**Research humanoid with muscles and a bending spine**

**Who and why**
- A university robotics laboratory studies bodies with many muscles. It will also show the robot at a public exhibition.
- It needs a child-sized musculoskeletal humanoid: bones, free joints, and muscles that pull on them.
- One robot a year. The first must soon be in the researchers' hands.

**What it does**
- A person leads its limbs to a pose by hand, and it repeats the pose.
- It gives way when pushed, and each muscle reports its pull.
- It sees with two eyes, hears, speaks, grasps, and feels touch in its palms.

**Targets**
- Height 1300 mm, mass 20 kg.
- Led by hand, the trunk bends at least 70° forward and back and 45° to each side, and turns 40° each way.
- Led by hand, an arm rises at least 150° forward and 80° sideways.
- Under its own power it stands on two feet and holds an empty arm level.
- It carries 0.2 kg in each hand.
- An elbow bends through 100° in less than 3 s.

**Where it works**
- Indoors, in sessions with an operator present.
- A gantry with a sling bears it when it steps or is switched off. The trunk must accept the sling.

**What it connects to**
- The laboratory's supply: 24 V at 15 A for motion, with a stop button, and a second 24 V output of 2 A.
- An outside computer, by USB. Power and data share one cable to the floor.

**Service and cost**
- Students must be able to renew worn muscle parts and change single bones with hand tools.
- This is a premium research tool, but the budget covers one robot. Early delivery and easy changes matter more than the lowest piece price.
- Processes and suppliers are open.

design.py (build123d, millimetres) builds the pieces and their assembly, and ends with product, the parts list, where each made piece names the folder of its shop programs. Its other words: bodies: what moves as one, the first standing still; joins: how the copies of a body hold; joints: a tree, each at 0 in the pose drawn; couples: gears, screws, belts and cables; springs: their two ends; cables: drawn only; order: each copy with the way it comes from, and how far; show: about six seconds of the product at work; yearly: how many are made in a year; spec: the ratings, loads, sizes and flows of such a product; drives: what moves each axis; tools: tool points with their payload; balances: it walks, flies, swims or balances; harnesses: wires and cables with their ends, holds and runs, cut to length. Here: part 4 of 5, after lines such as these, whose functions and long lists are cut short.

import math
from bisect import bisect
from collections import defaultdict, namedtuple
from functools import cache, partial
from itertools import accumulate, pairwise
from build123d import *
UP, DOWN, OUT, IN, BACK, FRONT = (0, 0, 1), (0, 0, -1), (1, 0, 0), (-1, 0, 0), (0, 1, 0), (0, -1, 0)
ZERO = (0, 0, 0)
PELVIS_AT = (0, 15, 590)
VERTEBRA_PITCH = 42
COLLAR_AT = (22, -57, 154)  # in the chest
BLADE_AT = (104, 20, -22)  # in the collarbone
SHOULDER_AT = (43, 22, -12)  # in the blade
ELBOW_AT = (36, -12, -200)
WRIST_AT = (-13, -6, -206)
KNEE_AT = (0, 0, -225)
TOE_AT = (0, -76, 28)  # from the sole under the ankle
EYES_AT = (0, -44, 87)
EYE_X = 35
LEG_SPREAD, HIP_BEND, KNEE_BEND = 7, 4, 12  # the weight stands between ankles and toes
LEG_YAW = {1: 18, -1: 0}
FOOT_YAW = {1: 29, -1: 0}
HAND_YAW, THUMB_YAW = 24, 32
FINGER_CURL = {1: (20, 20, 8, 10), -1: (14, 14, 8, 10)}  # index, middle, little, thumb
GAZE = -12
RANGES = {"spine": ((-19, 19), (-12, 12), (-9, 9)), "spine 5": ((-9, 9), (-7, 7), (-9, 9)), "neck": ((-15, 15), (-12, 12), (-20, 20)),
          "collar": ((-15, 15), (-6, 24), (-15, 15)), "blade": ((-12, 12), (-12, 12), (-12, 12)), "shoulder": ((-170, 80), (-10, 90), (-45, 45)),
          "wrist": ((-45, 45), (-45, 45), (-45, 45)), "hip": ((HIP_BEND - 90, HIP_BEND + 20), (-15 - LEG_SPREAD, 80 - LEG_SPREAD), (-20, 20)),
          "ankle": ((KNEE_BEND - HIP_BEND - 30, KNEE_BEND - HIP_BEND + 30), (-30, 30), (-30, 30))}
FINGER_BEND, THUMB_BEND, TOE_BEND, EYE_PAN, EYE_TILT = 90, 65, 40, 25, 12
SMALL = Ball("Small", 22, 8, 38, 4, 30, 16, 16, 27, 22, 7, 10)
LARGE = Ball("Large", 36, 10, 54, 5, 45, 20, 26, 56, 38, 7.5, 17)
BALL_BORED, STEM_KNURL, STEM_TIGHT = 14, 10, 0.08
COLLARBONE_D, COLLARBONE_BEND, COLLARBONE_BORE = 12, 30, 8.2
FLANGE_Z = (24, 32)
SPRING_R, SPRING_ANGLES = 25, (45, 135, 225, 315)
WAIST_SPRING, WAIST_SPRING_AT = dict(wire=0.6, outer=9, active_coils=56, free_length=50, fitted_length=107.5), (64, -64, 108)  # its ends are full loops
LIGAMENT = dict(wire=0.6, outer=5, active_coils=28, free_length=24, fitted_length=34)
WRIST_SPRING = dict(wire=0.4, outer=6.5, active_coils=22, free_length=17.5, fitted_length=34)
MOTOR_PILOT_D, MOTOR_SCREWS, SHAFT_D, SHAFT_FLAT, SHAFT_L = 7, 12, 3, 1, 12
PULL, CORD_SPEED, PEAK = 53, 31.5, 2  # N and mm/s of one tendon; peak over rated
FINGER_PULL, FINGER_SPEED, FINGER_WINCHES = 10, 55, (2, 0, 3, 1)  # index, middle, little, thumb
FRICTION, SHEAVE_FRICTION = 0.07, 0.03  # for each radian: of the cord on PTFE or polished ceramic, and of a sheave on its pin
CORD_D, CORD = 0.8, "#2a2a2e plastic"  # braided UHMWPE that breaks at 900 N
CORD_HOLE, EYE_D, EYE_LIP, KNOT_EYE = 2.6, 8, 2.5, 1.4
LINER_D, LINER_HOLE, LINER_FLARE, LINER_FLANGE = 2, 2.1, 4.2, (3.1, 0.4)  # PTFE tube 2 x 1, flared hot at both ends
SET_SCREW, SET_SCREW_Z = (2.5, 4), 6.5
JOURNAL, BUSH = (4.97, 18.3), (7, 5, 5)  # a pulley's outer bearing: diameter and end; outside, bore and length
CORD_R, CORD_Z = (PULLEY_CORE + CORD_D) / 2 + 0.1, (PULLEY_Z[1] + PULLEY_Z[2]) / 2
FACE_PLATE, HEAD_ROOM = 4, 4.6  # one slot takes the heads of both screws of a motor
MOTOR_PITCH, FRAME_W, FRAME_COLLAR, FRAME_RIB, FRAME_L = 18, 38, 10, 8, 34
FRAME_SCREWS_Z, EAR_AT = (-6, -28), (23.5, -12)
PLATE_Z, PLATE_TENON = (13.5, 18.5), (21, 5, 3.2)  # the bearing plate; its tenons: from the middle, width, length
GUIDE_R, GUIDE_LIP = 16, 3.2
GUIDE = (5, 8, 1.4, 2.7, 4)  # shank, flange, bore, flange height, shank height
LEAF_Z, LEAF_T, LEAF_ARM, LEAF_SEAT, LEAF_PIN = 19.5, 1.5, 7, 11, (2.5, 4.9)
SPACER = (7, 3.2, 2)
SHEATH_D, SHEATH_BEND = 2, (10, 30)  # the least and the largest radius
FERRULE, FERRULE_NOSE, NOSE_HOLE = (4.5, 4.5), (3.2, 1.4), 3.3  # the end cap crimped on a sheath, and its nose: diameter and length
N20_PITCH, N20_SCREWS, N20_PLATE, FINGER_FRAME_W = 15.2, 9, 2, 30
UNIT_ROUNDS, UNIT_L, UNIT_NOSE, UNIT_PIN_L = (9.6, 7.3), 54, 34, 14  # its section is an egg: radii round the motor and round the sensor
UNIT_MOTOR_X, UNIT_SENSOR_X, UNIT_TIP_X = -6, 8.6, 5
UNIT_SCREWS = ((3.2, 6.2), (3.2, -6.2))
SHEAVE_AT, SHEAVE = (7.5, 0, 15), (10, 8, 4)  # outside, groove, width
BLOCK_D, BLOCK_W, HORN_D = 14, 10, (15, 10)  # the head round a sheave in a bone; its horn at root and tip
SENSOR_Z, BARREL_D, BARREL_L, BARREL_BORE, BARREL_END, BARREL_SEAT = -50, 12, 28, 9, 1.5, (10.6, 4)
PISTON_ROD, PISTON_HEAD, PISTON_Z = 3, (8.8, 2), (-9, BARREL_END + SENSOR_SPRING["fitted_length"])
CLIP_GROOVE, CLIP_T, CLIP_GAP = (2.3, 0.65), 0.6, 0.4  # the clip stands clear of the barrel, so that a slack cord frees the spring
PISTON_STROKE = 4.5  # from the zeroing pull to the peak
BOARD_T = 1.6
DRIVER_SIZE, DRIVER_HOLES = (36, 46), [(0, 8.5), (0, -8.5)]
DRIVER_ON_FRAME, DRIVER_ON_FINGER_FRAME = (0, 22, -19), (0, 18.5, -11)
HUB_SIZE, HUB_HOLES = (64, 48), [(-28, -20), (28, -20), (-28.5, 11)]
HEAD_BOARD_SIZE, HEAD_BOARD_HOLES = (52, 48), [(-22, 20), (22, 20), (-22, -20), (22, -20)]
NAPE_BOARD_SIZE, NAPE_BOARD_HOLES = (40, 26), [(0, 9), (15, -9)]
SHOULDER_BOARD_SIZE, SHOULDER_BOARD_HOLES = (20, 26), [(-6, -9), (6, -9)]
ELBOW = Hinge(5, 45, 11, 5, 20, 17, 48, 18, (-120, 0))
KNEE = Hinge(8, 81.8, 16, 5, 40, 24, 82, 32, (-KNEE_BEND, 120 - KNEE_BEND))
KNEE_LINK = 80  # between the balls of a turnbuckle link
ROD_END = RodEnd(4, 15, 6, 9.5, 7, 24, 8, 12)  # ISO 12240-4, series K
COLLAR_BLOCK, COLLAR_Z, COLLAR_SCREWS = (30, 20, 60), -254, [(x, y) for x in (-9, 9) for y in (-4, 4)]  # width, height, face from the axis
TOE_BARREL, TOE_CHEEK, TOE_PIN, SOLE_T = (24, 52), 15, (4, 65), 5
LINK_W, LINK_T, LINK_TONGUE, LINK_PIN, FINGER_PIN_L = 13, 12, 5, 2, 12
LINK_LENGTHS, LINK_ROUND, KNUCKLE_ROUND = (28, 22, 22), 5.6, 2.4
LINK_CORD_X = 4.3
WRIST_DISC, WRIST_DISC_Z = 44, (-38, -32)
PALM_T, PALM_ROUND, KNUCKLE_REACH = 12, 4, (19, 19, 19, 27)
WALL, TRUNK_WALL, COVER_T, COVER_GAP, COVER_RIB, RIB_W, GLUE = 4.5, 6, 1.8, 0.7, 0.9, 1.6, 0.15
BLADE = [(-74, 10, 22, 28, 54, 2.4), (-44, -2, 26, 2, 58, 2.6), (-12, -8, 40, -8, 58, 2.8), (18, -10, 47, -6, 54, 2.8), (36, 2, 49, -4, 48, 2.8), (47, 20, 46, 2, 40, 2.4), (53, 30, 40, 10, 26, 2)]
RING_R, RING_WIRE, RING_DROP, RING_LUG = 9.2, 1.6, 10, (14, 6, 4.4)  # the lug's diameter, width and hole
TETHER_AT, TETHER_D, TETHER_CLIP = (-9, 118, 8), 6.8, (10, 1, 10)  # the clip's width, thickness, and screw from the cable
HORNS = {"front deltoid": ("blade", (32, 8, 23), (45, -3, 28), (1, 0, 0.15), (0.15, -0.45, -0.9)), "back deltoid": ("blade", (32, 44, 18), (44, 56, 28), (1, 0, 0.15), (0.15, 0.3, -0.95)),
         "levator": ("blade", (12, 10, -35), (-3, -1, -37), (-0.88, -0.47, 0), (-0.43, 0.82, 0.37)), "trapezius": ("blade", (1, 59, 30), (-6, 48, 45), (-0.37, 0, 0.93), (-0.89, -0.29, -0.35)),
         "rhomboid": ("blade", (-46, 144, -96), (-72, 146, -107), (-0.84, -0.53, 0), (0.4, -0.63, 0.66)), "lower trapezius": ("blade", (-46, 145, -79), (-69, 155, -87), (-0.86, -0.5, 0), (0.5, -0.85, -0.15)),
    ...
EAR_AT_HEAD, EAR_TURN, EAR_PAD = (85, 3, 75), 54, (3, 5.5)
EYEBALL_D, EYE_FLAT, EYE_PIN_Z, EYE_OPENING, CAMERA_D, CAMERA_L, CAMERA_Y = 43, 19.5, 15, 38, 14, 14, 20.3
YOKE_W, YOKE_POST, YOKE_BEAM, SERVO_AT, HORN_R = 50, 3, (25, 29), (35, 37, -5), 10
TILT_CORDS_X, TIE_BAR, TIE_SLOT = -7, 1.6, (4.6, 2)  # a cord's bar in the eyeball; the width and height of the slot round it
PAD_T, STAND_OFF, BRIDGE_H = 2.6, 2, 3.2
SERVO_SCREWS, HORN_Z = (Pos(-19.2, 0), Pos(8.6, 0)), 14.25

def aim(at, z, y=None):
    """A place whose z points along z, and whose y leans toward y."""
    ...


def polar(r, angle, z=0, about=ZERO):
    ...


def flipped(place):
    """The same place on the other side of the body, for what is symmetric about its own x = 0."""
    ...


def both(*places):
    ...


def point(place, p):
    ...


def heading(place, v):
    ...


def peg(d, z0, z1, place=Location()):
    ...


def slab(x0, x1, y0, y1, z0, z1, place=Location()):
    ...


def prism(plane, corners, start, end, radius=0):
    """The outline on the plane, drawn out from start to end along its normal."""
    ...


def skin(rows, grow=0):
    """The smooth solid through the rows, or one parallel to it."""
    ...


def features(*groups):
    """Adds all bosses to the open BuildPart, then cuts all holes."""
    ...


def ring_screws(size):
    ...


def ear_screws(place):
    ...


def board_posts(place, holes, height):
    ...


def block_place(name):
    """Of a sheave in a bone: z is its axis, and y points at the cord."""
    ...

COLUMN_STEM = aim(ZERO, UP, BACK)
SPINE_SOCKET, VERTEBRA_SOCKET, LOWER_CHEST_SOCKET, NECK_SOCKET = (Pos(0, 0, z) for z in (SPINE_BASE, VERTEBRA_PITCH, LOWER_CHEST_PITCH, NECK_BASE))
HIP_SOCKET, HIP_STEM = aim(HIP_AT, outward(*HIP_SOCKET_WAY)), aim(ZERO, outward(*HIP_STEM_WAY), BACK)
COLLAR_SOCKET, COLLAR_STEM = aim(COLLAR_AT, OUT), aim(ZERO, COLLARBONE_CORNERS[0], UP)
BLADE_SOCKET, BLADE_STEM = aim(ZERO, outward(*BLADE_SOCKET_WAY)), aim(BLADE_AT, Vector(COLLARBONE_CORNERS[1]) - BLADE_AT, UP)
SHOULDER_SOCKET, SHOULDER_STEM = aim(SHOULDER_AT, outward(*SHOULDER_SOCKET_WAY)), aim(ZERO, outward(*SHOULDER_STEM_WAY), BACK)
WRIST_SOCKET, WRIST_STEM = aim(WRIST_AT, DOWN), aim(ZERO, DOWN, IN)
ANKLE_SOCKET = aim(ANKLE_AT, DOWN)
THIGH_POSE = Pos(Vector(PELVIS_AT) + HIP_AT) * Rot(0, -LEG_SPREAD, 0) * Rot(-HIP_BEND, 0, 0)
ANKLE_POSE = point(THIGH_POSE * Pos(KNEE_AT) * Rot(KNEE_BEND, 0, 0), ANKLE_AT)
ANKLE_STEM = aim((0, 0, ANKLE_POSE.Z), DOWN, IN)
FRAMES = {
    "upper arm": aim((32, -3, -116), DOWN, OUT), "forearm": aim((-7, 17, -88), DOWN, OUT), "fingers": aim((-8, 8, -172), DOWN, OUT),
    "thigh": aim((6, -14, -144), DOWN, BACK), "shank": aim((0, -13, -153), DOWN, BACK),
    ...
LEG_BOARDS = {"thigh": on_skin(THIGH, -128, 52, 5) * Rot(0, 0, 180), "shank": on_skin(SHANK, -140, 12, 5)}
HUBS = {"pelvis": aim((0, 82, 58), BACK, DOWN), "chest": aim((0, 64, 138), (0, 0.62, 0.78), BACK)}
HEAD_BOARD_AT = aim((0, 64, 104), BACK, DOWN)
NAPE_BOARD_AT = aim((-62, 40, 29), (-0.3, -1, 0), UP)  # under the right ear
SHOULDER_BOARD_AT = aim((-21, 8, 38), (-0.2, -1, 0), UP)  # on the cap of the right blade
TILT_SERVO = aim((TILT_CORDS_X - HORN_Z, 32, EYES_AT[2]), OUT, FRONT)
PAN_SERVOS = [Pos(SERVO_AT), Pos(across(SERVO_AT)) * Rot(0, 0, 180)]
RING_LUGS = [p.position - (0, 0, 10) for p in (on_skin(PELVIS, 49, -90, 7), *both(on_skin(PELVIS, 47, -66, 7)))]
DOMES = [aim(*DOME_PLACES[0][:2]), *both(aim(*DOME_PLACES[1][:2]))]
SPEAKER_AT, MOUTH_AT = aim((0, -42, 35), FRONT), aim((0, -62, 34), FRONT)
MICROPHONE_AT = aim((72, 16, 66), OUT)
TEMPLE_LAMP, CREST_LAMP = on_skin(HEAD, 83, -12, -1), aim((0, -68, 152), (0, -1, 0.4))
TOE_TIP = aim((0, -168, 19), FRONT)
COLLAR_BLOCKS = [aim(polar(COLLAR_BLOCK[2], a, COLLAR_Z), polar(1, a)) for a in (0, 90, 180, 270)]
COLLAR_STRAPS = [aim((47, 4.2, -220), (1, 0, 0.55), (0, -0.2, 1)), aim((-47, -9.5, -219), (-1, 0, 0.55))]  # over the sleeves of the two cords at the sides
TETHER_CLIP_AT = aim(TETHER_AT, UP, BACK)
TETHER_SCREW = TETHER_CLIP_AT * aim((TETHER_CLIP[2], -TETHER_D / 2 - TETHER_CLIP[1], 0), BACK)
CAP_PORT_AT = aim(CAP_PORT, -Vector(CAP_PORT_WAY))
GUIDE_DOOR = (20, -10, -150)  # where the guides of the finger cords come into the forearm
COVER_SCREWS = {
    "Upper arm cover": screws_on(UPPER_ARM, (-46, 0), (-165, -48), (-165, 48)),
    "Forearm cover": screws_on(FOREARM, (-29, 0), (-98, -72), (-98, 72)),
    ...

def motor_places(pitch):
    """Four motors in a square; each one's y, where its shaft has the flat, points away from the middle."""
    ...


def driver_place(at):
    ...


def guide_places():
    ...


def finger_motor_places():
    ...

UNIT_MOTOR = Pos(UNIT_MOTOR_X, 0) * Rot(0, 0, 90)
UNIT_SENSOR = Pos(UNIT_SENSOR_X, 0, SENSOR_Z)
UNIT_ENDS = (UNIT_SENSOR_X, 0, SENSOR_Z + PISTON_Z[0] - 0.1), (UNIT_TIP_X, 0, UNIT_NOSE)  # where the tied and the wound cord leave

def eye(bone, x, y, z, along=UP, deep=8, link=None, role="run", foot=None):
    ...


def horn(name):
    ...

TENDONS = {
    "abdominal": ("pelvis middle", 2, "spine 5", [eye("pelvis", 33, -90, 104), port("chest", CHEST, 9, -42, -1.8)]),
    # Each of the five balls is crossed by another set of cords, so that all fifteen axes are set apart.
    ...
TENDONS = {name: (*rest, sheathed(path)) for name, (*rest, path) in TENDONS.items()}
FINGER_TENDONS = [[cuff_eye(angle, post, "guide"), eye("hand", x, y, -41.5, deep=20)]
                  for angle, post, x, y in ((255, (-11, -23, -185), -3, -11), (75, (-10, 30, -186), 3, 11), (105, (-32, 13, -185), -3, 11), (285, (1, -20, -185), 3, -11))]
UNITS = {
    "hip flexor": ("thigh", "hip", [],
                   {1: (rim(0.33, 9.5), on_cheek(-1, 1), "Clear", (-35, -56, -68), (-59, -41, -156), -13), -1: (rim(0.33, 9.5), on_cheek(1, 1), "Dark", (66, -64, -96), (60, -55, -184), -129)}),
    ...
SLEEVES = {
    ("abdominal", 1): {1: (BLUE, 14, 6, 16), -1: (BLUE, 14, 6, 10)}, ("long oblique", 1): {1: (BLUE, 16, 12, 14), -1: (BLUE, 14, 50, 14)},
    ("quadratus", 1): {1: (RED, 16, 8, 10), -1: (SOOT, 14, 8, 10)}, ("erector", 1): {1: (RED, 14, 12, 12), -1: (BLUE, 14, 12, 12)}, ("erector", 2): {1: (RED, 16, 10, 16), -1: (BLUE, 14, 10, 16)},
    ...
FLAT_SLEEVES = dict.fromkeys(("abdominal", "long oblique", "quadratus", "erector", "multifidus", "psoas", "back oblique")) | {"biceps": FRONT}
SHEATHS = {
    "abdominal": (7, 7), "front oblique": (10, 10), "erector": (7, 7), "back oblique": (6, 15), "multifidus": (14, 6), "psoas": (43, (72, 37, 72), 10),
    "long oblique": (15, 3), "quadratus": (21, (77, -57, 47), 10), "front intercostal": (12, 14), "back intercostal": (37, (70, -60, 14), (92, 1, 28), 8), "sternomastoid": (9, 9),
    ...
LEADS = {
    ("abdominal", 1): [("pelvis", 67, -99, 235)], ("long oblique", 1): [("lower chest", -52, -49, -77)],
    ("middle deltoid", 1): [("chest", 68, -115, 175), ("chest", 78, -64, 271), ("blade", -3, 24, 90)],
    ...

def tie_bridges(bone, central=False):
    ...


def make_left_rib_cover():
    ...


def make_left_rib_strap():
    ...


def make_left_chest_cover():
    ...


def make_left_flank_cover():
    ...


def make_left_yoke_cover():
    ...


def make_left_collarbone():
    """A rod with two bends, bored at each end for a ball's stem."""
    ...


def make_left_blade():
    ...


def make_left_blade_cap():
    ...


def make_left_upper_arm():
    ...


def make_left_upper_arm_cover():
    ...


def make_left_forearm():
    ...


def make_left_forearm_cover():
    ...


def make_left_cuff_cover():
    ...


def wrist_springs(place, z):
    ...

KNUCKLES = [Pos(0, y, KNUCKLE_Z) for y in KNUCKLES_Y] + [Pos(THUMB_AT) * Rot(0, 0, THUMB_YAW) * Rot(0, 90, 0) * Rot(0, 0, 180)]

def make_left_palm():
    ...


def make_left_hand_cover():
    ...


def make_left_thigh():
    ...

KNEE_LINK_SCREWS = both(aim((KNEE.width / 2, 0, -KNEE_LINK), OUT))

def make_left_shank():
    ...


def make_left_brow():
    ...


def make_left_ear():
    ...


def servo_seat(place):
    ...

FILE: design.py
def make_eye_yoke():
    near, far = YOKE_BEAM
    top = EYE_FLAT + 0.4
    with BuildPart() as yoke:
        add([slab(-YOKE_W, YOKE_W, near, far, -top - 3, top + 3), slab(-50, 50, near, 45.5, -10, SERVO_AT[2])])
        add([slab(x - 16, x + 16, near - 1, far + 1, -4, 15) for x in (EYE_X, -EYE_X)] + [slab(-YOKE_POST - 0.3, YOKE_POST + 0.3, near - 1, far + 1, SERVO_AT[2], 30)], mode=Mode.SUBTRACT)
        for side in (1, -1):
            add(prism(Plane.YZ, [(-4, -4), (far, -8), (far, 8), (-4, 4)], side * (YOKE_POST + 1.8) - 1.5, side * (YOKE_POST + 1.8) + 1.5, 2))
            add([prism(Plane.XY, [(side * EYE_X + x, y) for x, y in ((-3, -3), (3, -3), (9, far), (-9, far))], z, z + 3, 2) for z in (top, -top - 3)])
        with BuildSketch(Plane.YZ.offset(TILT_CORDS_X)):  # a lever on the pivot, as long as the servo's horn
            SlotCenterToCenter(2 * HORN_R, 6, rotation=90)
            with Locations((0, HORN_R), (0, -HORN_R)):
                Circle(KNOT_EYE / 2, mode=Mode.SUBTRACT)
        extrude(amount=1.5, both=True)
        pins = [peg(2.3, -9, 9, aim(ZERO, OUT)), *(peg(2.3, -30, 30, Pos(x, 0)) for x in (EYE_X, -EYE_X))]
        slots = [slab(-1.3, 0.7, near - 0.5, 46, -7, 7, Pos(TILT_CORDS_X, 0, z)) for z in (HORN_R, -HORN_R)]  # its cords swing in these
        features(*(servo_seat(p) for p in PAN_SERVOS), tie_bridges("eye yoke", central=True), ([], pins + slots))
    return yoke.part


def eye_ties():
    """On the line through the pivot, as far apart as the holes of the servo's horn."""
    return [Pos(x, 0, SERVO_AT[2] + HORN_Z) for x in (HORN_R, -HORN_R)]


def make_eyeball():
    (width, height), fan = TIE_SLOT, 12 * math.tan(math.radians(EYE_PAN))
    slot = prism(Plane.XY, [(-width / 2, -width / 2), (width / 2, -width / 2), (width / 2 + fan, 12), (-width / 2 - fan, 12)], -height / 2, height / 2, 1.5).cut(peg(TIE_BAR, -height, height))
    with BuildPart() as ball:
        Sphere(EYEBALL_D / 2, rotation=(0, 0, 90))
        add(slab(-30, 30, -30, 11, -EYE_FLAT, EYE_FLAT), mode=Mode.INTERSECT)
        add([peg(24, -6, 12, aim(ZERO, BACK)), peg(CAMERA_D + 0.1, 0, 30, aim(ZERO, FRONT)), peg(LINK_PIN, EYE_PIN_Z, 30), peg(LINK_PIN, -30, -EYE_PIN_Z),
             *(slot.moved(p) for p in eye_ties())], mode=Mode.SUBTRACT)
    return ball.part


# ======== The right side: mirror images ========

def make_right_rib_cover():
    return mirror(make_left_rib_cover(), Plane.YZ)


def make_right_rib_strap():
    return mirror(make_left_rib_strap(), Plane.YZ)


def make_right_chest_cover():
    return mirror(make_left_chest_cover(), Plane.YZ)


def make_right_flank_cover():
    return mirror(make_left_flank_cover(), Plane.YZ)


def make_right_yoke_cover():
    return mirror(make_left_yoke_cover(), Plane.YZ)


def make_right_collarbone():
    return mirror(make_left_collarbone(), Plane.YZ)


def make_right_blade():
    return mirror(make_left_blade(), Plane.YZ)


def make_right_blade_cap():
    """With a tab for the shoulder's board."""
    with BuildPart() as cap:
        add(make_left_blade_cap())
        row = SHOULDER_BOARD_HOLES[0][1]
        add(slab(-9, 24, row - 3, row + 3, -7.5, -2, SHOULDER_BOARD_AT).cut(skin(BLADE, -COVER_T / 2)))
        features(board_posts(SHOULDER_BOARD_AT, SHOULDER_BOARD_HOLES, 7))
    return mirror(cap.part, Plane.YZ)


def make_right_upper_arm():
    return mirror(make_left_upper_arm(), Plane.YZ)


def make_right_upper_arm_cover():
    return mirror(make_left_upper_arm_cover(), Plane.YZ)


def make_right_forearm():
    return mirror(make_left_forearm(), Plane.YZ)


def make_right_forearm_cover():
    return mirror(make_left_forearm_cover(), Plane.YZ)


def make_right_cuff_cover():
    return mirror(make_left_cuff_cover(), Plane.YZ)


def make_right_palm():
    return mirror(make_left_palm(), Plane.YZ)


def make_right_hand_cover():
    return mirror(make_left_hand_cover(), Plane.YZ)


def make_right_thigh():
    return mirror(make_left_thigh(), Plane.YZ)


def make_right_shank():
    return mirror(make_left_shank(), Plane.YZ)


def make_right_brow():
    return mirror(make_left_brow(), Plane.YZ)


def make_right_ear():
    return mirror(make_left_ear(), Plane.YZ)


# ======== Layout: every copy with its body, its joins and its step of assembly ========

places, bodies = defaultdict(list), defaultdict(list, pelvis=[])
joints, joins, couples, springs, order = [], [], [], [], []
finger_links = defaultdict(list)
SIDES, FINGERS = {1: "Left", -1: "Right"}, ("index", "middle", "little", "thumb")


def xyz(v):
    return [round(c, 3) + 0 for c in v]


class Link(namedtuple("Link", "body place side")):
    """A bone in the pose. Places, points and ways are given for the left side, and mirrored for the right."""

    def at(self, place=Location()):
        return self.place * (place if self.side > 0 else flipped(place))

    def point(self, p):
        return self.at(Location(Vector(p))).position

    def way(self, v):
        return self.point(v) - self.place.position


def skeleton(side):
    trunk, place = {}, Pos(PELVIS_AT)
    for name, step in (("pelvis", SPINE_SOCKET), ("vertebra 1", VERTEBRA_SOCKET), ("vertebra 2", VERTEBRA_SOCKET), ("vertebra 3", VERTEBRA_SOCKET), ("lower chest", LOWER_CHEST_SOCKET),
                       ("chest", NECK_SOCKET), ("neck bone 1", VERTEBRA_SOCKET), ("neck bone 2", VERTEBRA_SOCKET), ("head", Location())):
        trunk[name], place = place, place * step
    trunk["eye yoke"] = trunk["head"] * Pos(EYES_AT)
    limbs, place = {}, trunk["chest"]
    for name, step in (("collar", Pos(COLLAR_AT)), ("blade", Pos(BLADE_AT)), ("upper arm", Pos(SHOULDER_AT)), ("forearm", Pos(ELBOW_AT)), ("hand", Pos(WRIST_AT) * Rot(0, 0, HAND_YAW))):
        limbs[name] = place = place * step
    hip = THIGH_POSE.position
    limbs["thigh"] = Location(hip, hip - ANKLE_POSE, LEG_YAW[side]) * Pos(-hip) * THIGH_POSE
    limbs["shank"] = limbs["thigh"] * Pos(KNEE_AT) * Rot(KNEE_BEND, 0, 0)
    limbs["foot"] = limbs["toe"] = Pos(ANKLE_POSE.X, ANKLE_POSE.Y) * Rot(0, 0, FOOT_YAW[side])
    return ({name: Link(name, place, side) for name, place in trunk.items()}
            | {name: Link(f"{SIDES[side].lower()} {name}", place if side > 0 else flipped(place), side) for name, place in limbs.items()})


LINKS = {side: skeleton(side) for side in SIDES}


def put(piece, body, place):
    places[piece].append(place)
    bodies[body].append(name := f"{piece}-{len(places[piece])}")
    return name


class Bench:
    """A sub-assembly, built step by step on its first piece."""

    def __init__(self, name, piece, body, place):
        self.name, self.body, self.place, self.base = name, body, place, put(piece, body, place)
        self.steps = [{"put": [self.base]}]

    def bring(self, names, way, travel=20, *then):
        self.steps.append({"put": names} | ({"path": [xyz(Vector(way) * travel), *map(xyz, then)]} if then else {"from": xyz(way), "travel": travel}))

    def fit(self, piece, spots, way=UP, travel=20, body=None, join=None, to=None, then=()):
        """Puts a copy on each spot; it comes in from `way`, in its own coordinates."""
        names, by_way = [put(piece, body or self.body, spot) for spot in spots], defaultdict(list)
        for name, spot in zip(names, spots):
            by_way[tuple(xyz(heading(spot, way)))].append(name)
        for way, alike in by_way.items():
            self.bring(alike, way, travel, *then)
        joins.extend([name, to or self.base, join] for name in names if join)
        return names

    def done(self):
        order.append({"group": self.name, "steps": self.steps})
        return ["@" + self.name]


def limb(link, piece):
    """A bone, with the guides and sheaves of its tendons."""
    bench, bone = Bench(link.body, piece, link.body, link.place), link.body.removeprefix(f"{SIDES[link.side].lower()} ")
    for e in (e for e, _ in FINGER_TENDONS if e.link == bone):
        mouth, back = link.at(aim(e.at - e.along * e.deep / 2, -e.along)), GUIDE[4] + 1
        bench.fit("Cord guide", [mouth], travel=back, join="glue", then=[link.point(GUIDE_DOOR) - point(mouth, (0, 0, back)), link.way(OUT) * 40])
    for name in (name for name, (on, *_) in HORNS.items() if on == bone):
        spots = [each.at(block_place(name)) for each in ([links[bone] for links in LINKS.values()] if bone == link.body else [link])]
        bench.fit("Sheave", spots, BACK, 13)
        bench.fit("Block pin", [place * Pos(0, 0, -BLOCK_W / 2) for place in spots], travel=BLOCK_W + 1, join="press")
    return bench


def sided(side, piece):
    return f"{SIDES[side]} {piece.lower()}"


def hinge(name, on, moves, at, axis, span=None):
    joints.append({"name": name, "type": "hinge", "on": on, "moves": moves, "at": xyz(at), "axis": xyz(axis)} | ({"range": list(span)} if span else {}))

def ball(name, on, moves, pitch, roll, yaw):
    """Turn is the pitch about x, lean the roll about -y, and tilt the yaw about z."""
    mirrored = [list(span) if moves.side > 0 else [-span[1], -span[0]] for span in (yaw, roll)]
    joints.append({"name": name, "type": "ball", "on": on.body, "moves": moves.body, "at": xyz(moves.point(ANKLE_STEM.position if "foot" in moves.body else ZERO)), "axis": list(OUT),
                   "range": {"turn": list(pitch), "tilt": mirrored[0], "lean": mirrored[1]}})


def seat_ball(bench, size, socket_at, stem_at, stem_body, socket_body=None):
    """The stem is pressed into its ball on the bench. The ball then goes into its socket, and the ring over stem and ball."""
    stud = Bench(f"{size.name.lower()} stud {len(places[f'{size.name} ball']) + 1}", f"{size.name} ball", stem_body, stem_at)
    stud.fit(f"{size.name} stem", [stem_at], travel=BALL_BORED + 2, join="press")
    bench.bring(stud.done(), heading(socket_at, UP), size.d)
    over_the_chest = [(0, 0, 5)] if socket_body == "chest" and "collar" in stem_body else []
    bench.fit(f"{size.name} ring", [socket_at], travel=10, body=socket_body, then=[*over_the_chest, heading(stem_at, UP) * (size.stem_end - 6)])
    bench.fit("Tapping screw 2.2", [socket_at * p * Pos(0, 0, size.ring_t - 2) for p in ring_screws(size)], travel=11, body=socket_body)


def pin_stem(bench, size, stem_at, body):
    seat = COLLARBONE_D / 2 if "collar" in body else size.seat
    over_the_rim = [(0, 40, 0), (0, 0, 50)] if body == "vertebra 1" else []
    bench.fit("Stem screw", [stem_at * aim((0, 0, size.cross), BACK) * Pos(0, 0, seat)], body=body, travel=11, then=over_the_rim)


def hang(bench, group, size, socket_at, stem_at, body, socket_body=None):
    """Seats a ball, and slides the next bone onto its stem."""
    seat_ball(bench, size, socket_at, stem_at, body, socket_body)
    bench.bring(group, heading(stem_at, UP), size.stem_end - size.boss_from + 2)
    pin_stem(bench, size, stem_at, body)


def ligaments(bench, spots, lower, upper, piece="Ligament spring", spring=LIGAMENT):
    """Tension springs, hooked in from the side: each spot's x points to where its spring comes from."""
    for name, spot in zip(bench.fit(piece, spots, OUT, 5, lower), spots):
        springs.append({"copy": name, "from": [lower, xyz(spot.position)], "to": [upper, xyz(point(spot, (0, 0, spring["fitted_length"])))]})


def cover(bench, link, piece, screws, way, travel=20, screw="Tapping screw 2.2", then=()):
    name = put(piece, link.body, link.place)
    bench.bring([name], link.way(way), travel, *map(link.way, then))
    bench.fit(screw, [link.at(p) * Pos(0, 0, PAD_T) for p in screws], body=link.body, travel=14 if "Long" in screw else 11)
    return name


def board(bench, piece, place, holes, body=None):
    name, = bench.fit(piece, [place], body=body, travel=8)
    bench.fit("Short screw 2.2", [place * Pos(x, y, BOARD_T) for x, y in holes], body=body, travel=8)
    return name


# ---- Muscles

Winch = namedtuple("Winch", "name body motor shaft place")
Pack = namedtuple("Pack", "group link place winches driver tension")
Unit = namedtuple("Unit", "body place winch sensor case")
packs, units, leg_boards, hubs, servos, fittings = {}, {}, {}, {}, {}, {}


def winch(bench, name, place, small=False):
    """A gearmotor with the pulley on its shaft."""
    kind = "Finger motor" if small else "Gearmotor"
    motor, shaft = put(kind, bench.body, place), put(f"{kind} shaft", name, place)
    bench.bring([motor, shaft], heading(place, DOWN), 60)
    bench.fit(f"{kind} screw", [place * Pos(x * (N20_SCREWS if small else MOTOR_SCREWS) / 2, 0, 2) for x in (1, -1)], travel=8)
    bench.fit("Finger pulley" if small else "Pulley", [place], body=name, travel=10)
    bench.fit("Set screw", [place * aim((0, SHAFT_FLAT + SET_SCREW[1], SET_SCREW_Z), BACK)], body=name, travel=7)
    hinge(name, bench.body, name, place.position, heading(place, UP))
    return Winch(name, bench.body, motor, shaft, place)


def outer_bearings(bench, winches, holder):
    """Each bush is bonded in last, so that its pulley's journal aligns it. It takes two thirds of the cord's pull off the gearhead."""
    bench.fit("Bush", [w.place * Pos(0, 0, PLATE_Z[0]) for w in winches], travel=14, join="glue", to=holder)


def motor_pack(link, frame, piece):
    """Four winches under their bearing plate, the leaf that measures their pull, and their driver."""
    name, place = f"{SIDES[link.side].lower()} {frame} pack".replace("left pelvis middle", "pelvis middle"), link.at(FRAMES[frame])
    bench = Bench(name, piece, link.body, place)
    winches = [winch(bench, f"{name} winch {k + 1}", place * seat) for k, seat in enumerate(motor_places(MOTOR_PITCH))]
    plate = Bench(f"{name} plate", "Bearing plate", link.body, place)
    plate.fit("Cord guide", [place * p for p in guide_places()], travel=5, join="glue")
    bench.bring(plate.done(), heading(place, UP), JOURNAL[1])
    outer_bearings(bench, winches, plate.base)
    leaf = Bench(f"{name} leaf", "Tension leaf", link.body, place * Pos(0, 0, LEAF_Z))
    arms = [leaf.place * Rot(0, 0, 90 * k) * Pos(0, 0, LEAF_T) for k in range(4)]
    leaf.fit("Strain gauge", arms, travel=3, join="glue")
    bench.bring(leaf.done(), heading(place, UP), 6)
    bench.fit("Spacer", arms[:1], travel=6)
    tension, = bench.fit("Tension board", [top := arms[0] * Pos(0, 0, SPACER[2])], travel=5)
    bench.fit("Long screw 2.9", [top * Pos(0, 0, BOARD_T)], travel=20)
    driver = board(bench, "Driver board", place * driver_place(DRIVER_ON_FRAME), DRIVER_HOLES)
    packs[link.side, frame] = Pack(bench.done(), link, place, winches, driver, tension)
    return packs[link.side, frame]


def finger_pack(link):
    name, place = f"{SIDES[link.side].lower()} finger pack", link.at(FRAMES["fingers"])
    bench = Bench(name, "Finger frame", link.body, place)
    winches = [winch(bench, f"{name} winch {k + 1}", place * seat, small=True) for k, seat in enumerate(finger_motor_places())]
    driver = board(bench, "Finger driver", place * driver_place(DRIVER_ON_FINGER_FRAME), DRIVER_HOLES)
    packs[link.side, "fingers"] = Pack(bench.done(), link, place, winches, driver, None)
    return packs[link.side, "fingers"]


def on_rail(bench, pack):
    bench.bring(pack.group, heading(pack.place, BACK), 50)
    bench.fit("Tapping screw 2.9", [pack.place * aim((0, -FRAME_W / 2 - 3, z), FRONT) for z in FRAME_SCREWS_Z], travel=20)


def by_ears(bench, pack, way, travel=50):
    bench.bring(pack.group, heading(pack.place, way), travel)
    bench.fit("Tapping screw 2.9", [s * Pos(0, 0, 3) for s in ear_screws(pack.place)], travel=11)


def add_on_unit(bench, side, muscle):
    bone, *_, sides = UNITS[muscle]
    *_, colour, nose, behind, turn = sides[side]
    link, name = LINKS[side][bone], f"{SIDES[side].lower()} {muscle} unit"
    place = link.at(aim(nose, Vector(nose) - behind, polar(1, turn))) * Pos(-UNIT_TIP_X, 0, -UNIT_NOSE)
    unit = Bench(name, f"{colour} unit case", name, place)
    wound = winch(unit, f"{name} winch", place * UNIT_MOTOR)
    sensor = Bench(f"{name} sensor", "Sensor barrel", name, place * UNIT_SENSOR)
    spring, = sensor.fit("Sensor spring", [sensor.place * Pos(0, 0, BARREL_END)], travel=28)
    sensor.fit("Sensor piston", [sensor.place], travel=38, body=(drawn := f"{name} piston"))
    sensor.fit("Piston clip", [sensor.place * Pos(0, 0, -CLIP_GAP - CLIP_T)], IN, 6, drawn)
    joints.append({"name": drawn, "type": "slide", "on": name, "moves": drawn, "at": xyz(sensor.place.position), "axis": xyz(heading(place, DOWN)), "range": [0, PISTON_STROKE], "holds_by": "load"})
    springs.append({"copy": spring, "from": [name, xyz(point(sensor.place, (0, 0, BARREL_END)))], "to": [drawn, xyz(point(sensor.place, (0, 0, PISTON_Z[1])))]})
    reader, = sensor.fit("Sensor board", [sensor.place * Pos(0, 0, BARREL_L - BARREL_SEAT[1])], travel=8)
    sensor.fit("Sensor cap", [sensor.place * Pos(0, 0, BARREL_L)], travel=8, join="glue")
    unit.bring(sensor.done(), heading(place, UP), 66)
    top = Bench(f"{name} nose", f"{colour} unit nose", name, place)
    top.bring([put("Sheave", name, pin := place * aim(SHEAVE_AT, BACK))], heading(place, DOWN), 18)
    top.fit("Sheave pin", [pin * Pos(0, 0, -UNIT_PIN_L / 2)], join="press")
    unit.bring(top.done(), heading(place, UP), 30)
    unit.fit("Tapping screw 2.2", [place * Pos(x, y, FACE_PLATE + 2) for x, y in UNIT_SCREWS], travel=30)
    outer_bearings(unit, [wound], top.base)
    bench.bring(unit.done(), link.way(Vector(*behind[:2]).normalized()), 10)
    joints.append({"name": name, "type": "ball", "on": link.body, "moves": name, "at": xyz(point(place, UNIT_ENDS[1])), "axis": xyz(heading(place, UP)), "slack": True})
    units[side, muscle] = Unit(name, place, wound, reader, unit.base)


# ---- Limbs

def pin_hinge(bench, name, size, kind, upper, lower, group, join=None):
    """The lower bone's tongue goes into the fork, and the pin slides through its two bearings."""
    axis = lower.at(aim(ZERO, OUT))
    for face in (axis, axis * Rot(180, 0, 0)):
        rings = [put(f"{kind} bearing {ring}", body, face * Pos(0, 0, size.tongue_w / 2 - size.bearing_w)) for ring, body in (("outer", lower.body), ("inner", upper.body))]
        group.bring(rings, heading(face, UP), 8)
        joins.append([rings[0], group.base, "glue"])
    bench.bring(group.done(), lower.way(DOWN), 50)
    bench.fit(f"{kind} pin", [axis * Pos(0, 0, -size.pin_l / 2)], travel=size.pin_l, join=join)
    hinge(name, upper.body, lower.body, axis.position, lower.way(OUT) * lower.side, size.span)


def finger(bench, hand, name, place, links, curl):
    on = hand.body
    for k, (piece, length) in enumerate(links, 1):
        body, pin, holder = f"{name} link {k}", hand.at(place * aim(ZERO, BACK)), bodies[on][0]
        place = place * Rot(0, curl, 0)
        link, = bench.fit(piece, [hand.at(place) * Rot(0, 0, 90 - 90 * hand.side)], DOWN, 12, body)
        bench.fit("Finger pin", [pin * Rot(0 if "little" in name else 180, 0, 0) * Pos(0, 0, -FINGER_PIN_L / 2)], UP, 13, on, "press", holder)
        hinge(f"{name} {k}", on, body, pin.position, heading(pin, UP) * hand.side, (-curl, (THUMB_BEND if "thumb" in name else FINGER_BEND) - curl))
        finger_links[name].append(Link(body, hand.at(place), hand.side))
        on, place = body, place * Pos(0, 0, -length)
    bench.fit("Finger pad", [hand.at(place * aim((-LINK_T / 2, 0, 8), IN))], travel=3, body=on, join="glue", to=link)


def arm(side):
    links, label = LINKS[side], SIDES[side].lower()
    chest, collar, blade, upper, fore, hand = (links[name] for name in ("chest", "collar", "blade", "upper arm", "forearm", "hand"))
    palm = limb(hand, sided(side, "palm"))
    pieces = list(zip(("First link", "Middle link", "Tip link"), LINK_LENGTHS))
    for k in (1, 0, 2, 3):
        finger(palm, hand, f"{label} {FINGERS[k]}", KNUCKLES[k], pieces if k < 3 else pieces[::2], FINGER_CURL[side][k])
    fittings[side, "palm pad"], = palm.fit("Palm pad", [hand.at(aim((-PALM_T / 2, 0, -63), IN))], travel=2, join="glue")  # conductive foam, which senses touch; the fingers' pads only grip
    cover(palm, hand, sided(side, "hand cover"), COVER_SCREWS["Hand cover"], OUT)

    forearm = limb(fore, sided(side, "forearm"))
    on_rail(forearm, motor_pack(fore, "forearm", "Motor frame"))
    on_rail(forearm, finger_pack(fore))
    hang(forearm, palm.done(), SMALL, fore.at(WRIST_SOCKET), hand.at(WRIST_STEM), hand.body)
    ligaments(forearm, [hand.at(p) * Rot(0, 0, 90 - 90 * side) for p in wrist_springs(Location(), WRIST_DISC_Z[1])], hand.body, fore.body, "Wrist spring", WRIST_SPRING)

    upper_arm = limb(upper, sided(side, "upper arm"))
    on_rail(upper_arm, motor_pack(upper, "upper arm", "Motor frame"))
    pin_hinge(upper_arm, f"{label} elbow", ELBOW, "Elbow", upper, fore, forearm, "press")

    girdle = limb(blade, sided(side, "blade"))
    seat_ball(girdle, SMALL, blade.at(BLADE_SOCKET), collar.at(BLADE_STEM), collar.body)
    hang(girdle, upper_arm.done(), LARGE, blade.at(SHOULDER_SOCKET), upper.at(SHOULDER_STEM), upper.body)
    cover(girdle, blade, sided(side, "blade cap"), COVER_SCREWS["Blade cap"], heading(CAP_PORT_AT, UP), 5, then=[(-7, -17, 13)])
    if side < 0:
        fittings["shoulder board"] = board(girdle, "Shoulder board", blade.at(SHOULDER_BOARD_AT), SHOULDER_BOARD_HOLES)

    collarbone = limb(collar, sided(side, "collarbone"))  # a strut between two balls: the blade's tendons swing it, and its own two cords turn it
    collarbone.bring(girdle.done(), heading(collar.at(BLADE_STEM), DOWN), 14)
    pin_stem(collarbone, SMALL, collar.at(BLADE_STEM), collar.body)
    for name, on, moves in (("collar", chest, collar), ("blade", collar, blade), ("shoulder", blade, upper), ("wrist", fore, hand)):
        ball(f"{label} {name}", on, moves, *RANGES[name])
    return collarbone.done()


def knee_link(bench, top, shank):
    """A side ligament. Its upper ball shuts the knee's pin in, and its lower one stands on the shank. Drawn tight, the pair takes the play out of the bearings, and the sideways bending off the tongue."""
    bottom, along = top * Pos(0, -KNEE_LINK) * Rot(0, 0, 180), heading(top, BACK)
    link = Bench(f"knee link {len(places['Turnbuckle']) + 1}", "Turnbuckle", shank, top * aim((0, -KNEE_LINK / 2, 0), BACK))
    link.fit("Lock nut", [top * aim((0, -ROD_END.length, 0), FRONT)], DOWN, 14)
    link.bring([put("Upper rod end", shank, top), put("Upper rod end ball", bench.body, top)], along, 12)
    link.bring([put("Lower rod end", shank, bottom), put("Lower rod end ball", shank, bottom)], -along, 12)
    bench.bring(link.done(), heading(top, UP), 8)
    bench.fit("Knee screw", [top * Pos(0, 0, ROD_END.ball_w / 2)], travel=18)
    bench.fit("Long screw 3.9", [bottom * Pos(0, 0, ROD_END.ball_w / 2)], body=shank, travel=20)


def leg(side):
    links, label = LINKS[side], SIDES[side].lower()
    pelvis, thigh, shank, foot, toe = (links[name] for name in ("pelvis", "thigh", "shank", "foot", "toe"))
    toe_cap = limb(toe, "Toe")
    toe_cap.fit("Toe tip", [toe.at(TOE_TIP)], travel=6, join="glue")
    shoe = limb(foot, "Foot")
    shoe.bring(toe_cap.done(), foot.way(FRONT), 40)
    shoe.fit("Toe pin", [foot.at(aim(TOE_AT, OUT)) * Pos(0, 0, -TOE_PIN[1] / 2)], travel=TOE_PIN[1], join="press")
    hinge(f"{label} toe", foot.body, toe.body, foot.point(TOE_AT), foot.way(IN) * side, (0, TOE_BEND))

    lower = limb(shank, sided(side, "shank"))
    on_rail(lower, motor_pack(shank, "shank", "Motor frame"))
    leg_boards[side, "shank"] = board(lower, "Driver board", shank.at(LEG_BOARDS["shank"]), DRIVER_HOLES)
    cover(lower, shank, "Knee cover", COVER_SCREWS["Knee cover"], FRONT)
    lower.fit("Collar plate", [shank.at(p) for p in COLLAR_BLOCKS], travel=5)
    lower.fit("Collar strap", [shank.at(p) for p in COLLAR_STRAPS], travel=5)
    lower.fit("Short screw 2.2", [shank.at(p) * Pos(x, y, PAD_T) for p in COLLAR_BLOCKS + COLLAR_STRAPS for x, y in COLLAR_SCREWS], travel=8)
    if side > 0:
        lower.fit("Shin patch", [shank.place], IN, 10, join="glue")
    hang(lower, shoe.done(), LARGE, shank.at(ANKLE_SOCKET), foot.place * ANKLE_STEM, foot.body)

    upper = limb(thigh, sided(side, "thigh"))
    on_rail(upper, motor_pack(thigh, "thigh", "Motor frame"))
    leg_boards[side, "thigh"] = board(upper, "Driver board", thigh.at(LEG_BOARDS["thigh"]), DRIVER_HOLES)
    pin_hinge(upper, f"{label} knee", KNEE, "Knee", thigh, shank, lower)
    for seat in KNEE_LINK_SCREWS:
        knee_link(upper, shank.at(seat * Pos(0, KNEE_LINK, ROD_END.ball_w / 2)), shank.body)
    for name, on, moves in (("hip", pelvis, thigh), ("ankle", shank, foot)):
        ball(f"{label} {name}", on, moves, *RANGES[name])
    return upper.done()


# ---- Head

def servo(bench, name, place, turn=0):
    case, horn = put("Servo", bench.body, place), put("Servo horn", f"{name} servo", place * Rot(0, 0, turn))
    way_in = heading(place, UP), *((46, (0, -110, 0)) if name == "eye tilt" else (18,))
    bench.bring([case], *way_in)
    bench.fit("Tapping screw 2.2", [place * p * Pos(0, 0, 2.5) for p in SERVO_SCREWS], travel=10)
    bench.bring([horn], *way_in)
    hinge(f"{name} servo", bench.body, f"{name} servo", place.position, heading(place, UP))
    servos[name] = Winch(f"{name} servo", bench.body, case, horn, place)


def head():
    link = LINKS[1]["head"]
    yoke = Bench("eye yoke", "Eye yoke", "eye yoke", LINKS[1]["eye yoke"].place)
    for name, place in zip(("left eye", "right eye"), PAN_SERVOS):
        servo(yoke, name, yoke.place * place, GAZE)
    bench = limb(link, "Head frame")
    servo(bench, "eye tilt", link.at(TILT_SERVO))
    fittings["board"] = board(bench, "Head board", link.at(HEAD_BOARD_AT), HEAD_BOARD_HOLES)
    fittings["nape board"] = board(bench, "Nape board", link.at(NAPE_BOARD_AT), NAPE_BOARD_HOLES)
    fittings["speaker"], = bench.fit("Speaker", [link.at(SPEAKER_AT)], travel=8, join="glue")
    fittings["microphones"] = bench.fit("Microphone", [link.at(p) for p in both(MICROPHONE_AT)], travel=14, join="glue")
    bench.bring(yoke.done(), FRONT, 70)
    bench.fit("Yoke pin", [yoke.place * aim((-FINGER_PIN_L / 2, 0, 0), OUT)], travel=13, join="press")
    hinge("eye tilt", "head", "eye yoke", yoke.place.position, OUT, (-EYE_TILT, EYE_TILT))
    for side, name in ((1, "left eye"), (-1, "right eye")):
        eyeball = Bench(name, "Eyeball", name, yoke.place * Pos(side * EYE_X, 0) * Rot(0, 0, GAZE))
        fittings[f"{name} camera"], = eyeball.fit("Camera", [eyeball.place * aim((0, -CAMERA_Y, 0), FRONT)], travel=16, join="glue")
        bench.bring(eyeball.done(), FRONT, 30)
        bench.fit("Eye pin", [eyeball.place * aim((0, 0, z * EYE_PIN_Z), (0, 0, z)) for z in (1, -1)], travel=9, body=name, join="press", to=eyeball.base)
        hinge(name, "eye yoke", name, eyeball.place.position, UP, (-EYE_PAN - GAZE, EYE_PAN - GAZE))
    return bench.done()


def dress_head(bench):
    link = LINKS[1]["head"]
    front = Bench("skull front", "Skull front", "head", link.place)
    crest, = front.fit("Crest", [link.place], (0, -1, 0.5), 10, join="glue")
    for side in SIDES:
        front.fit(sided(side, "brow"), [link.place], (0.5 * side, -1, 0), 10, join="glue")
    fittings["lamps"] = front.fit("Green lamp", [link.at(p) for p in both(TEMPLE_LAMP)], DOWN, 10, join="glue") + front.fit("Crest lamp", [link.at(CREST_LAMP)], DOWN, 10, join="glue", to=crest)
    bench.fit("Face", [link.place], FRONT, 70, "head")
    bench.bring(front.done(), FRONT, 70)
    cover(bench, link, "Skull back", COVER_SCREWS["Skull back"], BACK, 70)
    for side in SIDES:
        bench.fit(sided(side, "ear"), [link.place], (side, 0, 0), 10, "head")
    bench.fit("Long screw 2.2", [link.at(p) * Pos(0, 0, EAR_PAD[1]) for name in ("Face", "Skull front") for p in COVER_SCREWS[name]], body="head", travel=30)


# ---- The whole robot, from the pelvis outward

def lower_chest():
    bench = limb(LINKS[1]["lower chest"], "Lower chest")
    for side in SIDES:
        by_ears(bench, motor_pack(LINKS[side]["lower chest"], "lower chest", "Trunk frame"), BACK)
    return bench.done()


def chest():
    bench = limb(link := LINKS[1]["chest"], "Chest")
    for frame in ("chest front", "chest back", "chest side"):
        for side in SIDES:
            by_ears(bench, motor_pack(LINKS[side]["chest"], frame, "Trunk frame"), DOWN, 110)
    hubs["chest"] = board(bench, "Hub board", link.at(HUBS["chest"]), HUB_HOLES)
    return bench.done()


COLUMN_BONES = {"vertebra 1": "Lower vertebra", "vertebra 2": "Middle vertebra", "vertebra 3": "Upper vertebra", "neck bone 1": "Neck bone", "neck bone 2": "Upper neck bone"}


def column_joint(bench, name, lower, upper, group):
    """A joint of spine or neck: ball, silicone disc, the next bone, and four springs. The disc is a rubber spring, seated on the ring and squeezed by the bone above."""
    stem = upper.at(COLUMN_STEM)
    seat_ball(bench, SMALL, upper.place, stem, upper.body, lower.body)
    disc, = bench.fit("Disc", [upper.place * Pos(0, 0, SMALL.ring_t)], travel=26, body=lower.body)
    bench.bring(group, UP, 14)
    pin_stem(bench, SMALL, stem, upper.body)
    ligaments(bench, [upper.place * Rot(0, 0, a) * Pos(SPRING_R, 0, FLANGE_Z[1] - VERTEBRA_PITCH) for a in SPRING_ANGLES], lower.body, upper.body)
    springs.append({"copy": disc, "from": [lower.body, xyz(upper.point((0, 0, SMALL.ring_t)))], "to": [upper.body, xyz(upper.point((0, 0, SMALL.boss_from)))]})
    ball(name, lower, upper, *RANGES.get(name, RANGES[name.split()[0]]))


def robot():
    trunk = LINKS[1]
    bench = limb(pelvis := trunk["pelvis"], "Pelvis")
    by_ears(bench, motor_pack(pelvis, "pelvis middle", "Trunk frame"), UP)
    for side in SIDES:
        by_ears(bench, motor_pack(LINKS[side]["pelvis"], "pelvis wing", "Trunk frame"), BACK)
    hubs["pelvis"] = board(bench, "Hub board", pelvis.at(HUBS["pelvis"]), HUB_HOLES)
    fittings["tether clip"], = bench.fit("Tether clip", [pelvis.at(TETHER_CLIP_AT)], BACK, 10)
    bench.fit("Tapping screw 3.9", [pelvis.at(TETHER_SCREW) * Pos(0, 0, 2 * TETHER_CLIP[1])], travel=14)
    for piece, spots in zip(("Front dome", "Side dome"), (DOMES[:1], DOMES[1:])):
        bench.fit(piece, [pelvis.at(p) for p in spots], travel=8, join="glue")
    cover(bench, pelvis, "Pelvis cover", COVER_SCREWS["Pelvis cover"], (0, -1, -2))
    for lug in RING_LUGS:
        joins.append([ring := put("Split ring", "pelvis", pelvis.at(aim(lug - (0, 0, RING_DROP), BACK))), bench.base, "linked"])
        bench.steps.append({"put": [ring], "in_place": "opened"})
    for side, links in LINKS.items():
        hang(bench, leg(side), LARGE, links["pelvis"].at(HIP_SOCKET), links["thigh"].at(HIP_STEM), links["thigh"].body)
        for muscle in UNITS:
            add_on_unit(bench, side, muscle)

    names = ["pelvis", "vertebra 1", "vertebra 2", "vertebra 3", "lower chest", "chest", "neck bone 1", "neck bone 2", "head"]
    for k, (lower, upper) in enumerate(pairwise(trunk[name] for name in names), 1):
        groups = {"lower chest": lower_chest, "chest": chest, "head": head}
        group = groups[upper.body]() if upper.body in groups else [put(COLUMN_BONES[upper.body], upper.body, upper.place)]
        column_joint(bench, f"spine {k}" if k < 6 else f"neck {k - 5}", lower, upper, group)
    ligaments(bench, [pelvis.at(p) * Rot(0, 0, 90) for p in both(Pos(WAIST_SPRING_AT))], "pelvis", "lower chest", "Waist spring", WAIST_SPRING)
    dress_head(bench)

    for side, links in LINKS.items():
        cover(bench, links["lower chest"], sided(side, "rib cover"), COVER_SCREWS["Rib cover"], (1, -1, 0), 10)
        cover(bench, links["lower chest"], sided(side, "rib strap"), COVER_SCREWS["Rib strap"], (1, -1, 0), 5, "Long screw 2.2")
        for name, way in (("Chest cover", (1, -1, 0)), ("Flank cover", OUT), ("Yoke cover", (0.2, -0.5, 1))):
            cover(bench, links["chest"], sided(side, name), COVER_SCREWS[name], way, 10)
        hang(bench, arm(side), SMALL, links["chest"].at(COLLAR_SOCKET), links["collar"].at(COLLAR_STEM), links["collar"].body, "chest")
        for bone, name in (("upper arm", "Upper arm cover"), ("forearm", "Forearm cover"), ("forearm", "Cuff cover")):
            cover(bench, links[bone], sided(side, name), COVER_SCREWS[name], OUT)
    bench.fit("Breastbone", [trunk["chest"].place], FRONT, 20, "chest")
    bench.fit("Tapping screw 2.9", [trunk["chest"].at(p) * Pos(0, 0, 3) for p in COVER_SCREWS["Breastbone"]], travel=40, body="chest")
    order.extend(bench.steps)


robot()


# ======== Cords and drives ========

cables, drives, pulls = [], [], []
Pull = namedtuple("Pull", "winch axis through force speed efficiency")
Rolling, Sheathed = (namedtuple(kind, "body at way") for kind in ("Rolling", "Sheathed"))  # spots where a cord lies on a sheave, or in its sheath
JOINTS = {j["name"]: j for j in joints}
CARRIER = {j["moves"]: j["on"] for j in joints}
# Balls in series share their tendons. For each driven ball: the balls that bear its load with it, and those that the same tendons must leave unloaded
SPINE, NECK = [f"spine {k}" for k in range(1, 6)], [f"neck {k}" for k in range(1, 4)]
GIRDLES = [[f"{side} {name}" for name in ("collar", "blade", "shoulder")] for side in ("left", "right")]
CHAINS = {**dict.fromkeys(SPINE, (SPINE, [])), **dict.fromkeys(NECK, (NECK, [])),
          **{name: (chain, []) if name == chain[2] else (chain[:2], chain[2:]) for chain in GIRDLES for name in chain}}
# The cords cannot set the three balls of the neck apart: these bear the same moment, and on like discs and springs they turn alike
BALL_FRICTION = 0.2  # N m that a loaded ball of such a chain holds by itself


def span(corners):
    """(body, point, way) along a curve from the first corner to the last, which rounds those between."""
    (first, a), *middle, (last, b) = corners
    knots = [a, *((p + q) / 2 for (_, p), (_, q) in pairwise(middle)), b]
    curve = [(body, p * (1 - t) ** 2 + c * 2 * t * (1 - t) + q * t * t, (c - p) * (1 - t) + (q - c) * t) for (body, c), (p, q) in zip(middle, pairwise(knots)) for t in (0, 0.25, 0.5, 0.75)]
    return [(first, a, corners[1][1] - a), *curve[1:], (last, b, b - corners[-2][1])]


def cable(d, finish, through):
    cables.append({"d": d, "finish": finish, "through": [[body, xyz(p), xyz(way.normalized())] for body, p, way in through]})


def braid(width, finish, through, flat, facing):
    """A sleeve. On the trunk and over the elbow it lies flat, as three strands side by side."""
    for k in (-1, 0, 1) if flat else (0,):
        aside = [way.cross(Vector(facing or (p.X, p.Y - PELVIS_AT[1], 0))).normalized() * k * width / 4 for _, p, way in through]
        cable(width / 2 if flat else width, finish, [(body, p + shift, way) for (body, p, way), shift in zip(through, aside)])


def trimmed(corners, start, end):
    (first, a), (last, b) = corners[0], corners[-1]
    return [(first, a + (corners[1][1] - a).normalized() * start), *corners[1:-1], (last, b + (corners[-2][1] - b).normalized() * end)]


def bent(body, corners):
    """Straights and arcs through the corners, all of the largest radius that fits."""
    ways = [(b - a).normalized() for a, b in pairwise(corners)]
    halves = [math.radians(u.get_angle(w)) / 2 for u, w in pairwise(ways)]
    reach = [0, *map(math.tan, halves), 0]
    radius = min(SHEATH_BEND[1], *(((b - a).length - 0.4) / (s + t) for (a, b), (s, t) in zip(pairwise(corners), pairwise(reach))))
    assert radius >= SHEATH_BEND[0], "a sheath would kink"
    return [(body, p, way) for c, (u, w), half, t in zip(corners[1:], pairwise(ways), halves, reach[1:])
            for p, way in ((c - u * radius * t, u), (c + (w - u).normalized() * radius * (1 / math.cos(half) - 1), u + w), (c + w * radius * t, w))]


def round_the_sheave(body, place, before, after):
    """The cord comes from one point, goes round the back of the sheave and leaves for the other."""
    p, q, r = point(place.inverse(), before), point(place.inverse(), after), (SHEAVE[1] + CORD_D + 0.2) / 2
    turn = math.copysign(1, p.cross(q).Z)
    start, end = (math.degrees(math.atan2(v.Y, v.X) + s * turn * math.acos(r / math.hypot(v.X, v.Y))) for v, s in ((p, -1), (q, 1)))
    angles = [start + (end - 360 * turn - start) * k / 4 for k in range(5)]
    return [Rolling(body, point(place, polar(r, a)), heading(place, polar(1, a - 90 * turn))) for a in angles]


def into_the_guide(w, place):
    """From a pulley over the lip of a ceramic guide, and through its bore."""
    _, _, bore, high, low = GUIDE
    leaves = off_the_pulley(w, point(place, (0, 0, high)))[0]
    local, r = point(place.inverse(), leaves[1]), GUIDE_LIP + CORD_D / 2 + 0.05
    side, centre = Vector(local.X, local.Y).normalized(), Vector(bore / 2 + GUIDE_LIP, high - GUIDE_LIP)
    away = Vector(math.hypot(local.X, local.Y), local.Z) - centre
    start = math.degrees(math.atan2(away.Y, away.X) + math.acos(r / away.length))
    lip = [(polar(r, a) + centre, polar(1, a + 90)) for a in (start, (start + 180) / 2, 180)]
    spots = [(w.body, point(place, side * p.X + (0, 0, p.Y)), heading(place, side * way.X + (0, 0, way.Y))) for p, way in lip]
    return [(w.name, leaves[1], spots[0][1] - leaves[1]), *spots, (w.body, point(place, (0, 0, -low)), heading(place, DOWN))]


def liner(body, at, along, e):
    """The tube, and the flare or flange at each of its ends."""
    half, (flange, thick) = e.deep / 2, LINER_FLANGE
    first, start = {"sheath": (flange, FERRULE_NOSE[1]), "guide": (LINER_FLARE, GUIDE[4]), "run": (LINER_FLARE, -0.75 * thick)}[e.role]
    start, end = start - half, half + 0.75 * thick
    for d, *ends in ((LINER_D, start, end), (first, start, start + thick), (LINER_FLARE, end - thick, end)):
        cable(d, "white plastic", [(body, at + along * z, along) for z in ends])

def thread(name, side, start, eyes):
    """A cord that goes on from `start` through the eyes, with its sheath, liners and sleeves."""
    through, links = list(start), LINKS[side]
    spots = [start[-1][1], *(links[e.link].point(e.at) for e in eyes)]
    leads = lambda k: [(links[bone].body, links[bone].point(p)) for bone, *p in LEADS.get((name, k, side), LEADS.get((name, k), ()))]
    for k, e in enumerate(eyes):
        link, at, along = links[e.link], spots[k + 1], links[e.link].way(e.along)
        if e.role in ("run", "knot"):
            along *= math.copysign(1, along.dot(spots[min(k + 2, len(eyes))] - spots[k]))
        body, last, way = through[-1]
        passage = [(link.body, at + along * s * e.deep / 2, along) for s in (-1, 1) if e.deep]
        if e.role == "sheath":
            passage.insert(0, (link.body, passage[0][1] - along * FERRULE[1], along))
        if e.role == "sheave":
            passage = round_the_sheave(link.body, link.at(block_place(next(n for n in HORNS if horn(n) == e))), leads(k)[-1][1] if leads(k) else last, leads(k + 1)[0][1] if leads(k + 1) else spots[k + 2])
        entry = passage[0][1] - passage[0][2] * 2 if passage else at
        corners = [(body, last + way.normalized() * 2), *leads(k), (link.body, entry)]
        if k == 0 and name in TENDONS:
            out, *bends, into = SHEATHS[name]
            through += bent(body, [last, last + way * out, *map(link.point, bends), passage[0][1] - along * into, passage[0][1]])
        elif e.role != "guide":
            through += span(corners)
        through += passage[e.role == "guide":]
        if e.role == "sheath":
            through[len(start):-2] = [Sheathed(*spot) for spot in through[len(start):-2]]
            cable(SHEATH_D, "steel", sheath := through[len(start) - 1:-2])
            for (on, p, way), reach in ((sheath[0], -FERRULE[1]), (sheath[-1], FERRULE[1])):
                cable(FERRULE[0], "brass", [(on, p + way * z, way) for z in sorted((0, reach))])
        if e.role in ("sheath", "run", "guide") and e.deep > 5 and k < len(eyes) - 1:
            liner(link.body, at, along, e)
        if sleeve := SLEEVES.get((name, k), {}).get(side):
            colour, d, *bare = sleeve
            braid(d, colour, span(trimmed(corners, *bare)), name in FLAT_SLEEVES, FLAT_SLEEVES.get(name))
    return through


def off_the_pulley(w, toward):
    """Where a cord leaves its pulley for a point."""
    local = point(w.place.inverse(), toward)
    leaves = point(w.place, polar(CORD_R, math.degrees(math.atan2(local.Y, local.X) - math.acos(CORD_R / math.hypot(local.X, local.Y))), CORD_Z))
    return [(w.name, leaves, toward - leaves), (w.body, leaves + (toward - leaves) * 0.9, toward - leaves)]


@cache
def carries(joint, body):
    return body == JOINTS[joint]["moves"] or body in CARRIER and carries(joint, CARRIER[body])


def lever(through, joint, axis):
    """The moment about a joint's axis for each newton in the cord, in mm. In the steel sheath a cord has none."""
    moment, centre = 0, Vector(JOINTS[joint]["at"])
    for (a, p, _), spot in pairwise(through):
        b, q, _ = spot
        if sign := (carries(joint, a) - carries(joint, b)) * (not isinstance(spot, Sheathed)):
            moment += sign * (p - centre).cross((q - p).normalized()).dot(axis)
    return moment


def axes(joint):
    return {f"{joint}.turn": OUT, f"{joint}.lean": FRONT, f"{joint}.tilt": UP} if JOINTS[joint]["type"] == "ball" else {joint: JOINTS[joint]["axis"]}


def efficiency(through):
    """What the bends of a running cord leave of its motor's pull."""
    return math.exp(-sum((SHEAVE_FRICTION if isinstance(a, Rolling) and isinstance(b, Rolling) else FRICTION) * math.radians(a[2].get_angle(b[2])) for a, b in pairwise(through)))


def tendon(w, joint, running, tied=None, force=PULL, speed=CORD_SPEED):
    name, axis = next(iter(axes(joint).items()))
    through = running[::-1] + tied if tied else running
    couples.append({"follows": w.name, "drive": name, "ratio": round(lever(through, joint, Vector(axis)) / CORD_R, 2), "cable": True})
    pulls.append(Pull(w, name, through, force, speed, efficiency(running)))
    for cord in filter(None, (running, tied)):
        cable(CORD_D, CORD, cord)


def joint_name(side, joint):
    return joint if joint in JOINTS else f"{SIDES[side].lower()} {joint}"


def string_bones(side):
    for name, (frame, slot, joint, eyes) in TENDONS.items():
        pack = packs.get((side, frame)) or packs[1, frame]
        k = slot[side < 0] if isinstance(slot, tuple) else slot if side > 0 else (2 - slot) % 4
        ferrule = point(pack.place, polar(GUIDE_R, 90 * k, LEAF_Z + LEAF_T + FERRULE[1]))
        start = into_the_guide(pack.winches[k], pack.place * guide_places()[k]) + [(pack.link.body, ferrule, heading(pack.place, UP))]
        tendon(pack.winches[k], joint_name(side, joint), thread(name, side, start, eyes))


def string_units(side):
    for name, (_, joint, back, sides) in UNITS.items():
        unit, (first, tail, *_) = units[side, name], sides[side]
        local = lambda p, way: (unit.body, point(unit.place, p), heading(unit.place, way))
        sheave = [Rolling(*local(Vector(SHEAVE_AT) + Vector(math.cos(a), 0, math.sin(a)) * (SHEAVE[1] + CORD_D + 0.2) / 2, (-math.sin(a), 0, math.cos(a)))) for a in map(math.radians, (-90, -45, 0, 25))]
        start = off_the_pulley(unit.winch, point(unit.place, (4, 0, CORD_Z)))[:1] + sheave + [local((UNIT_TIP_X, 0, UNIT_NOSE - 4), UP)]
        wound = thread(name, side, [*start, (CARRIER[unit.body], *local(UNIT_ENDS[1], UP)[1:])], [first, *back])
        tied = thread(f"{name} tail", side, [(f"{unit.body} piston", *local(UNIT_ENDS[0], DOWN)[1:])], [tail])
        tendon(unit.winch, joint_name(side, joint), wound, tied)


def string_fingers(side):
    pack, hand = packs[side, "fingers"], LINKS[side]["hand"]
    for k, name in enumerate(f"{SIDES[side].lower()} {finger}" for finger in FINGERS):
        w = pack.winches[FINGER_WINCHES[k] if side > 0 else FINGER_WINCHES[k] ^ 1]
        links = finger_links[name]
        lengths = LINK_LENGTHS if len(links) == 3 else LINK_LENGTHS[::2]

        def along_the_finger(x):
            ways = [(link.body, point(link.place, (x * side, 0, z)), heading(link.place, DOWN)) for link, length in zip(links, lengths) for z in (-LINK_T / 2, 4 - length)]
            return [(hand.body, hand.point(point(KNUCKLES[k], (x, 0, z))), hand.way(heading(KNUCKLES[k], DOWN))) for z in (18, 4)] + ways

        post = FINGER_TENDONS[k][0]
        guide = LINKS[side]["forearm"].at(aim(post.at - post.along * post.deep / 2, -post.along))
        knuckle_eye = eye("hand", *point(KNUCKLES[k], (-LINK_CORD_X, 0, KNUCKLE_REACH[k])), heading(KNUCKLES[k], DOWN), 1)
        through = thread(FINGERS[k], side, into_the_guide(w, guide), [*FINGER_TENDONS[k], knuckle_eye]) + along_the_finger(-LINK_CORD_X)
        tendon(w, f"{name} 1", through, force=FINGER_PULL, speed=FINGER_SPEED)
        couples.extend({"follows": f"{name} {n}", "drive": f"{name} 1", "ratio": 1, "cable": True} for n in range(2, len(links) + 1))
        cable(1, "black rubber", along_the_finger(LINK_CORD_X))
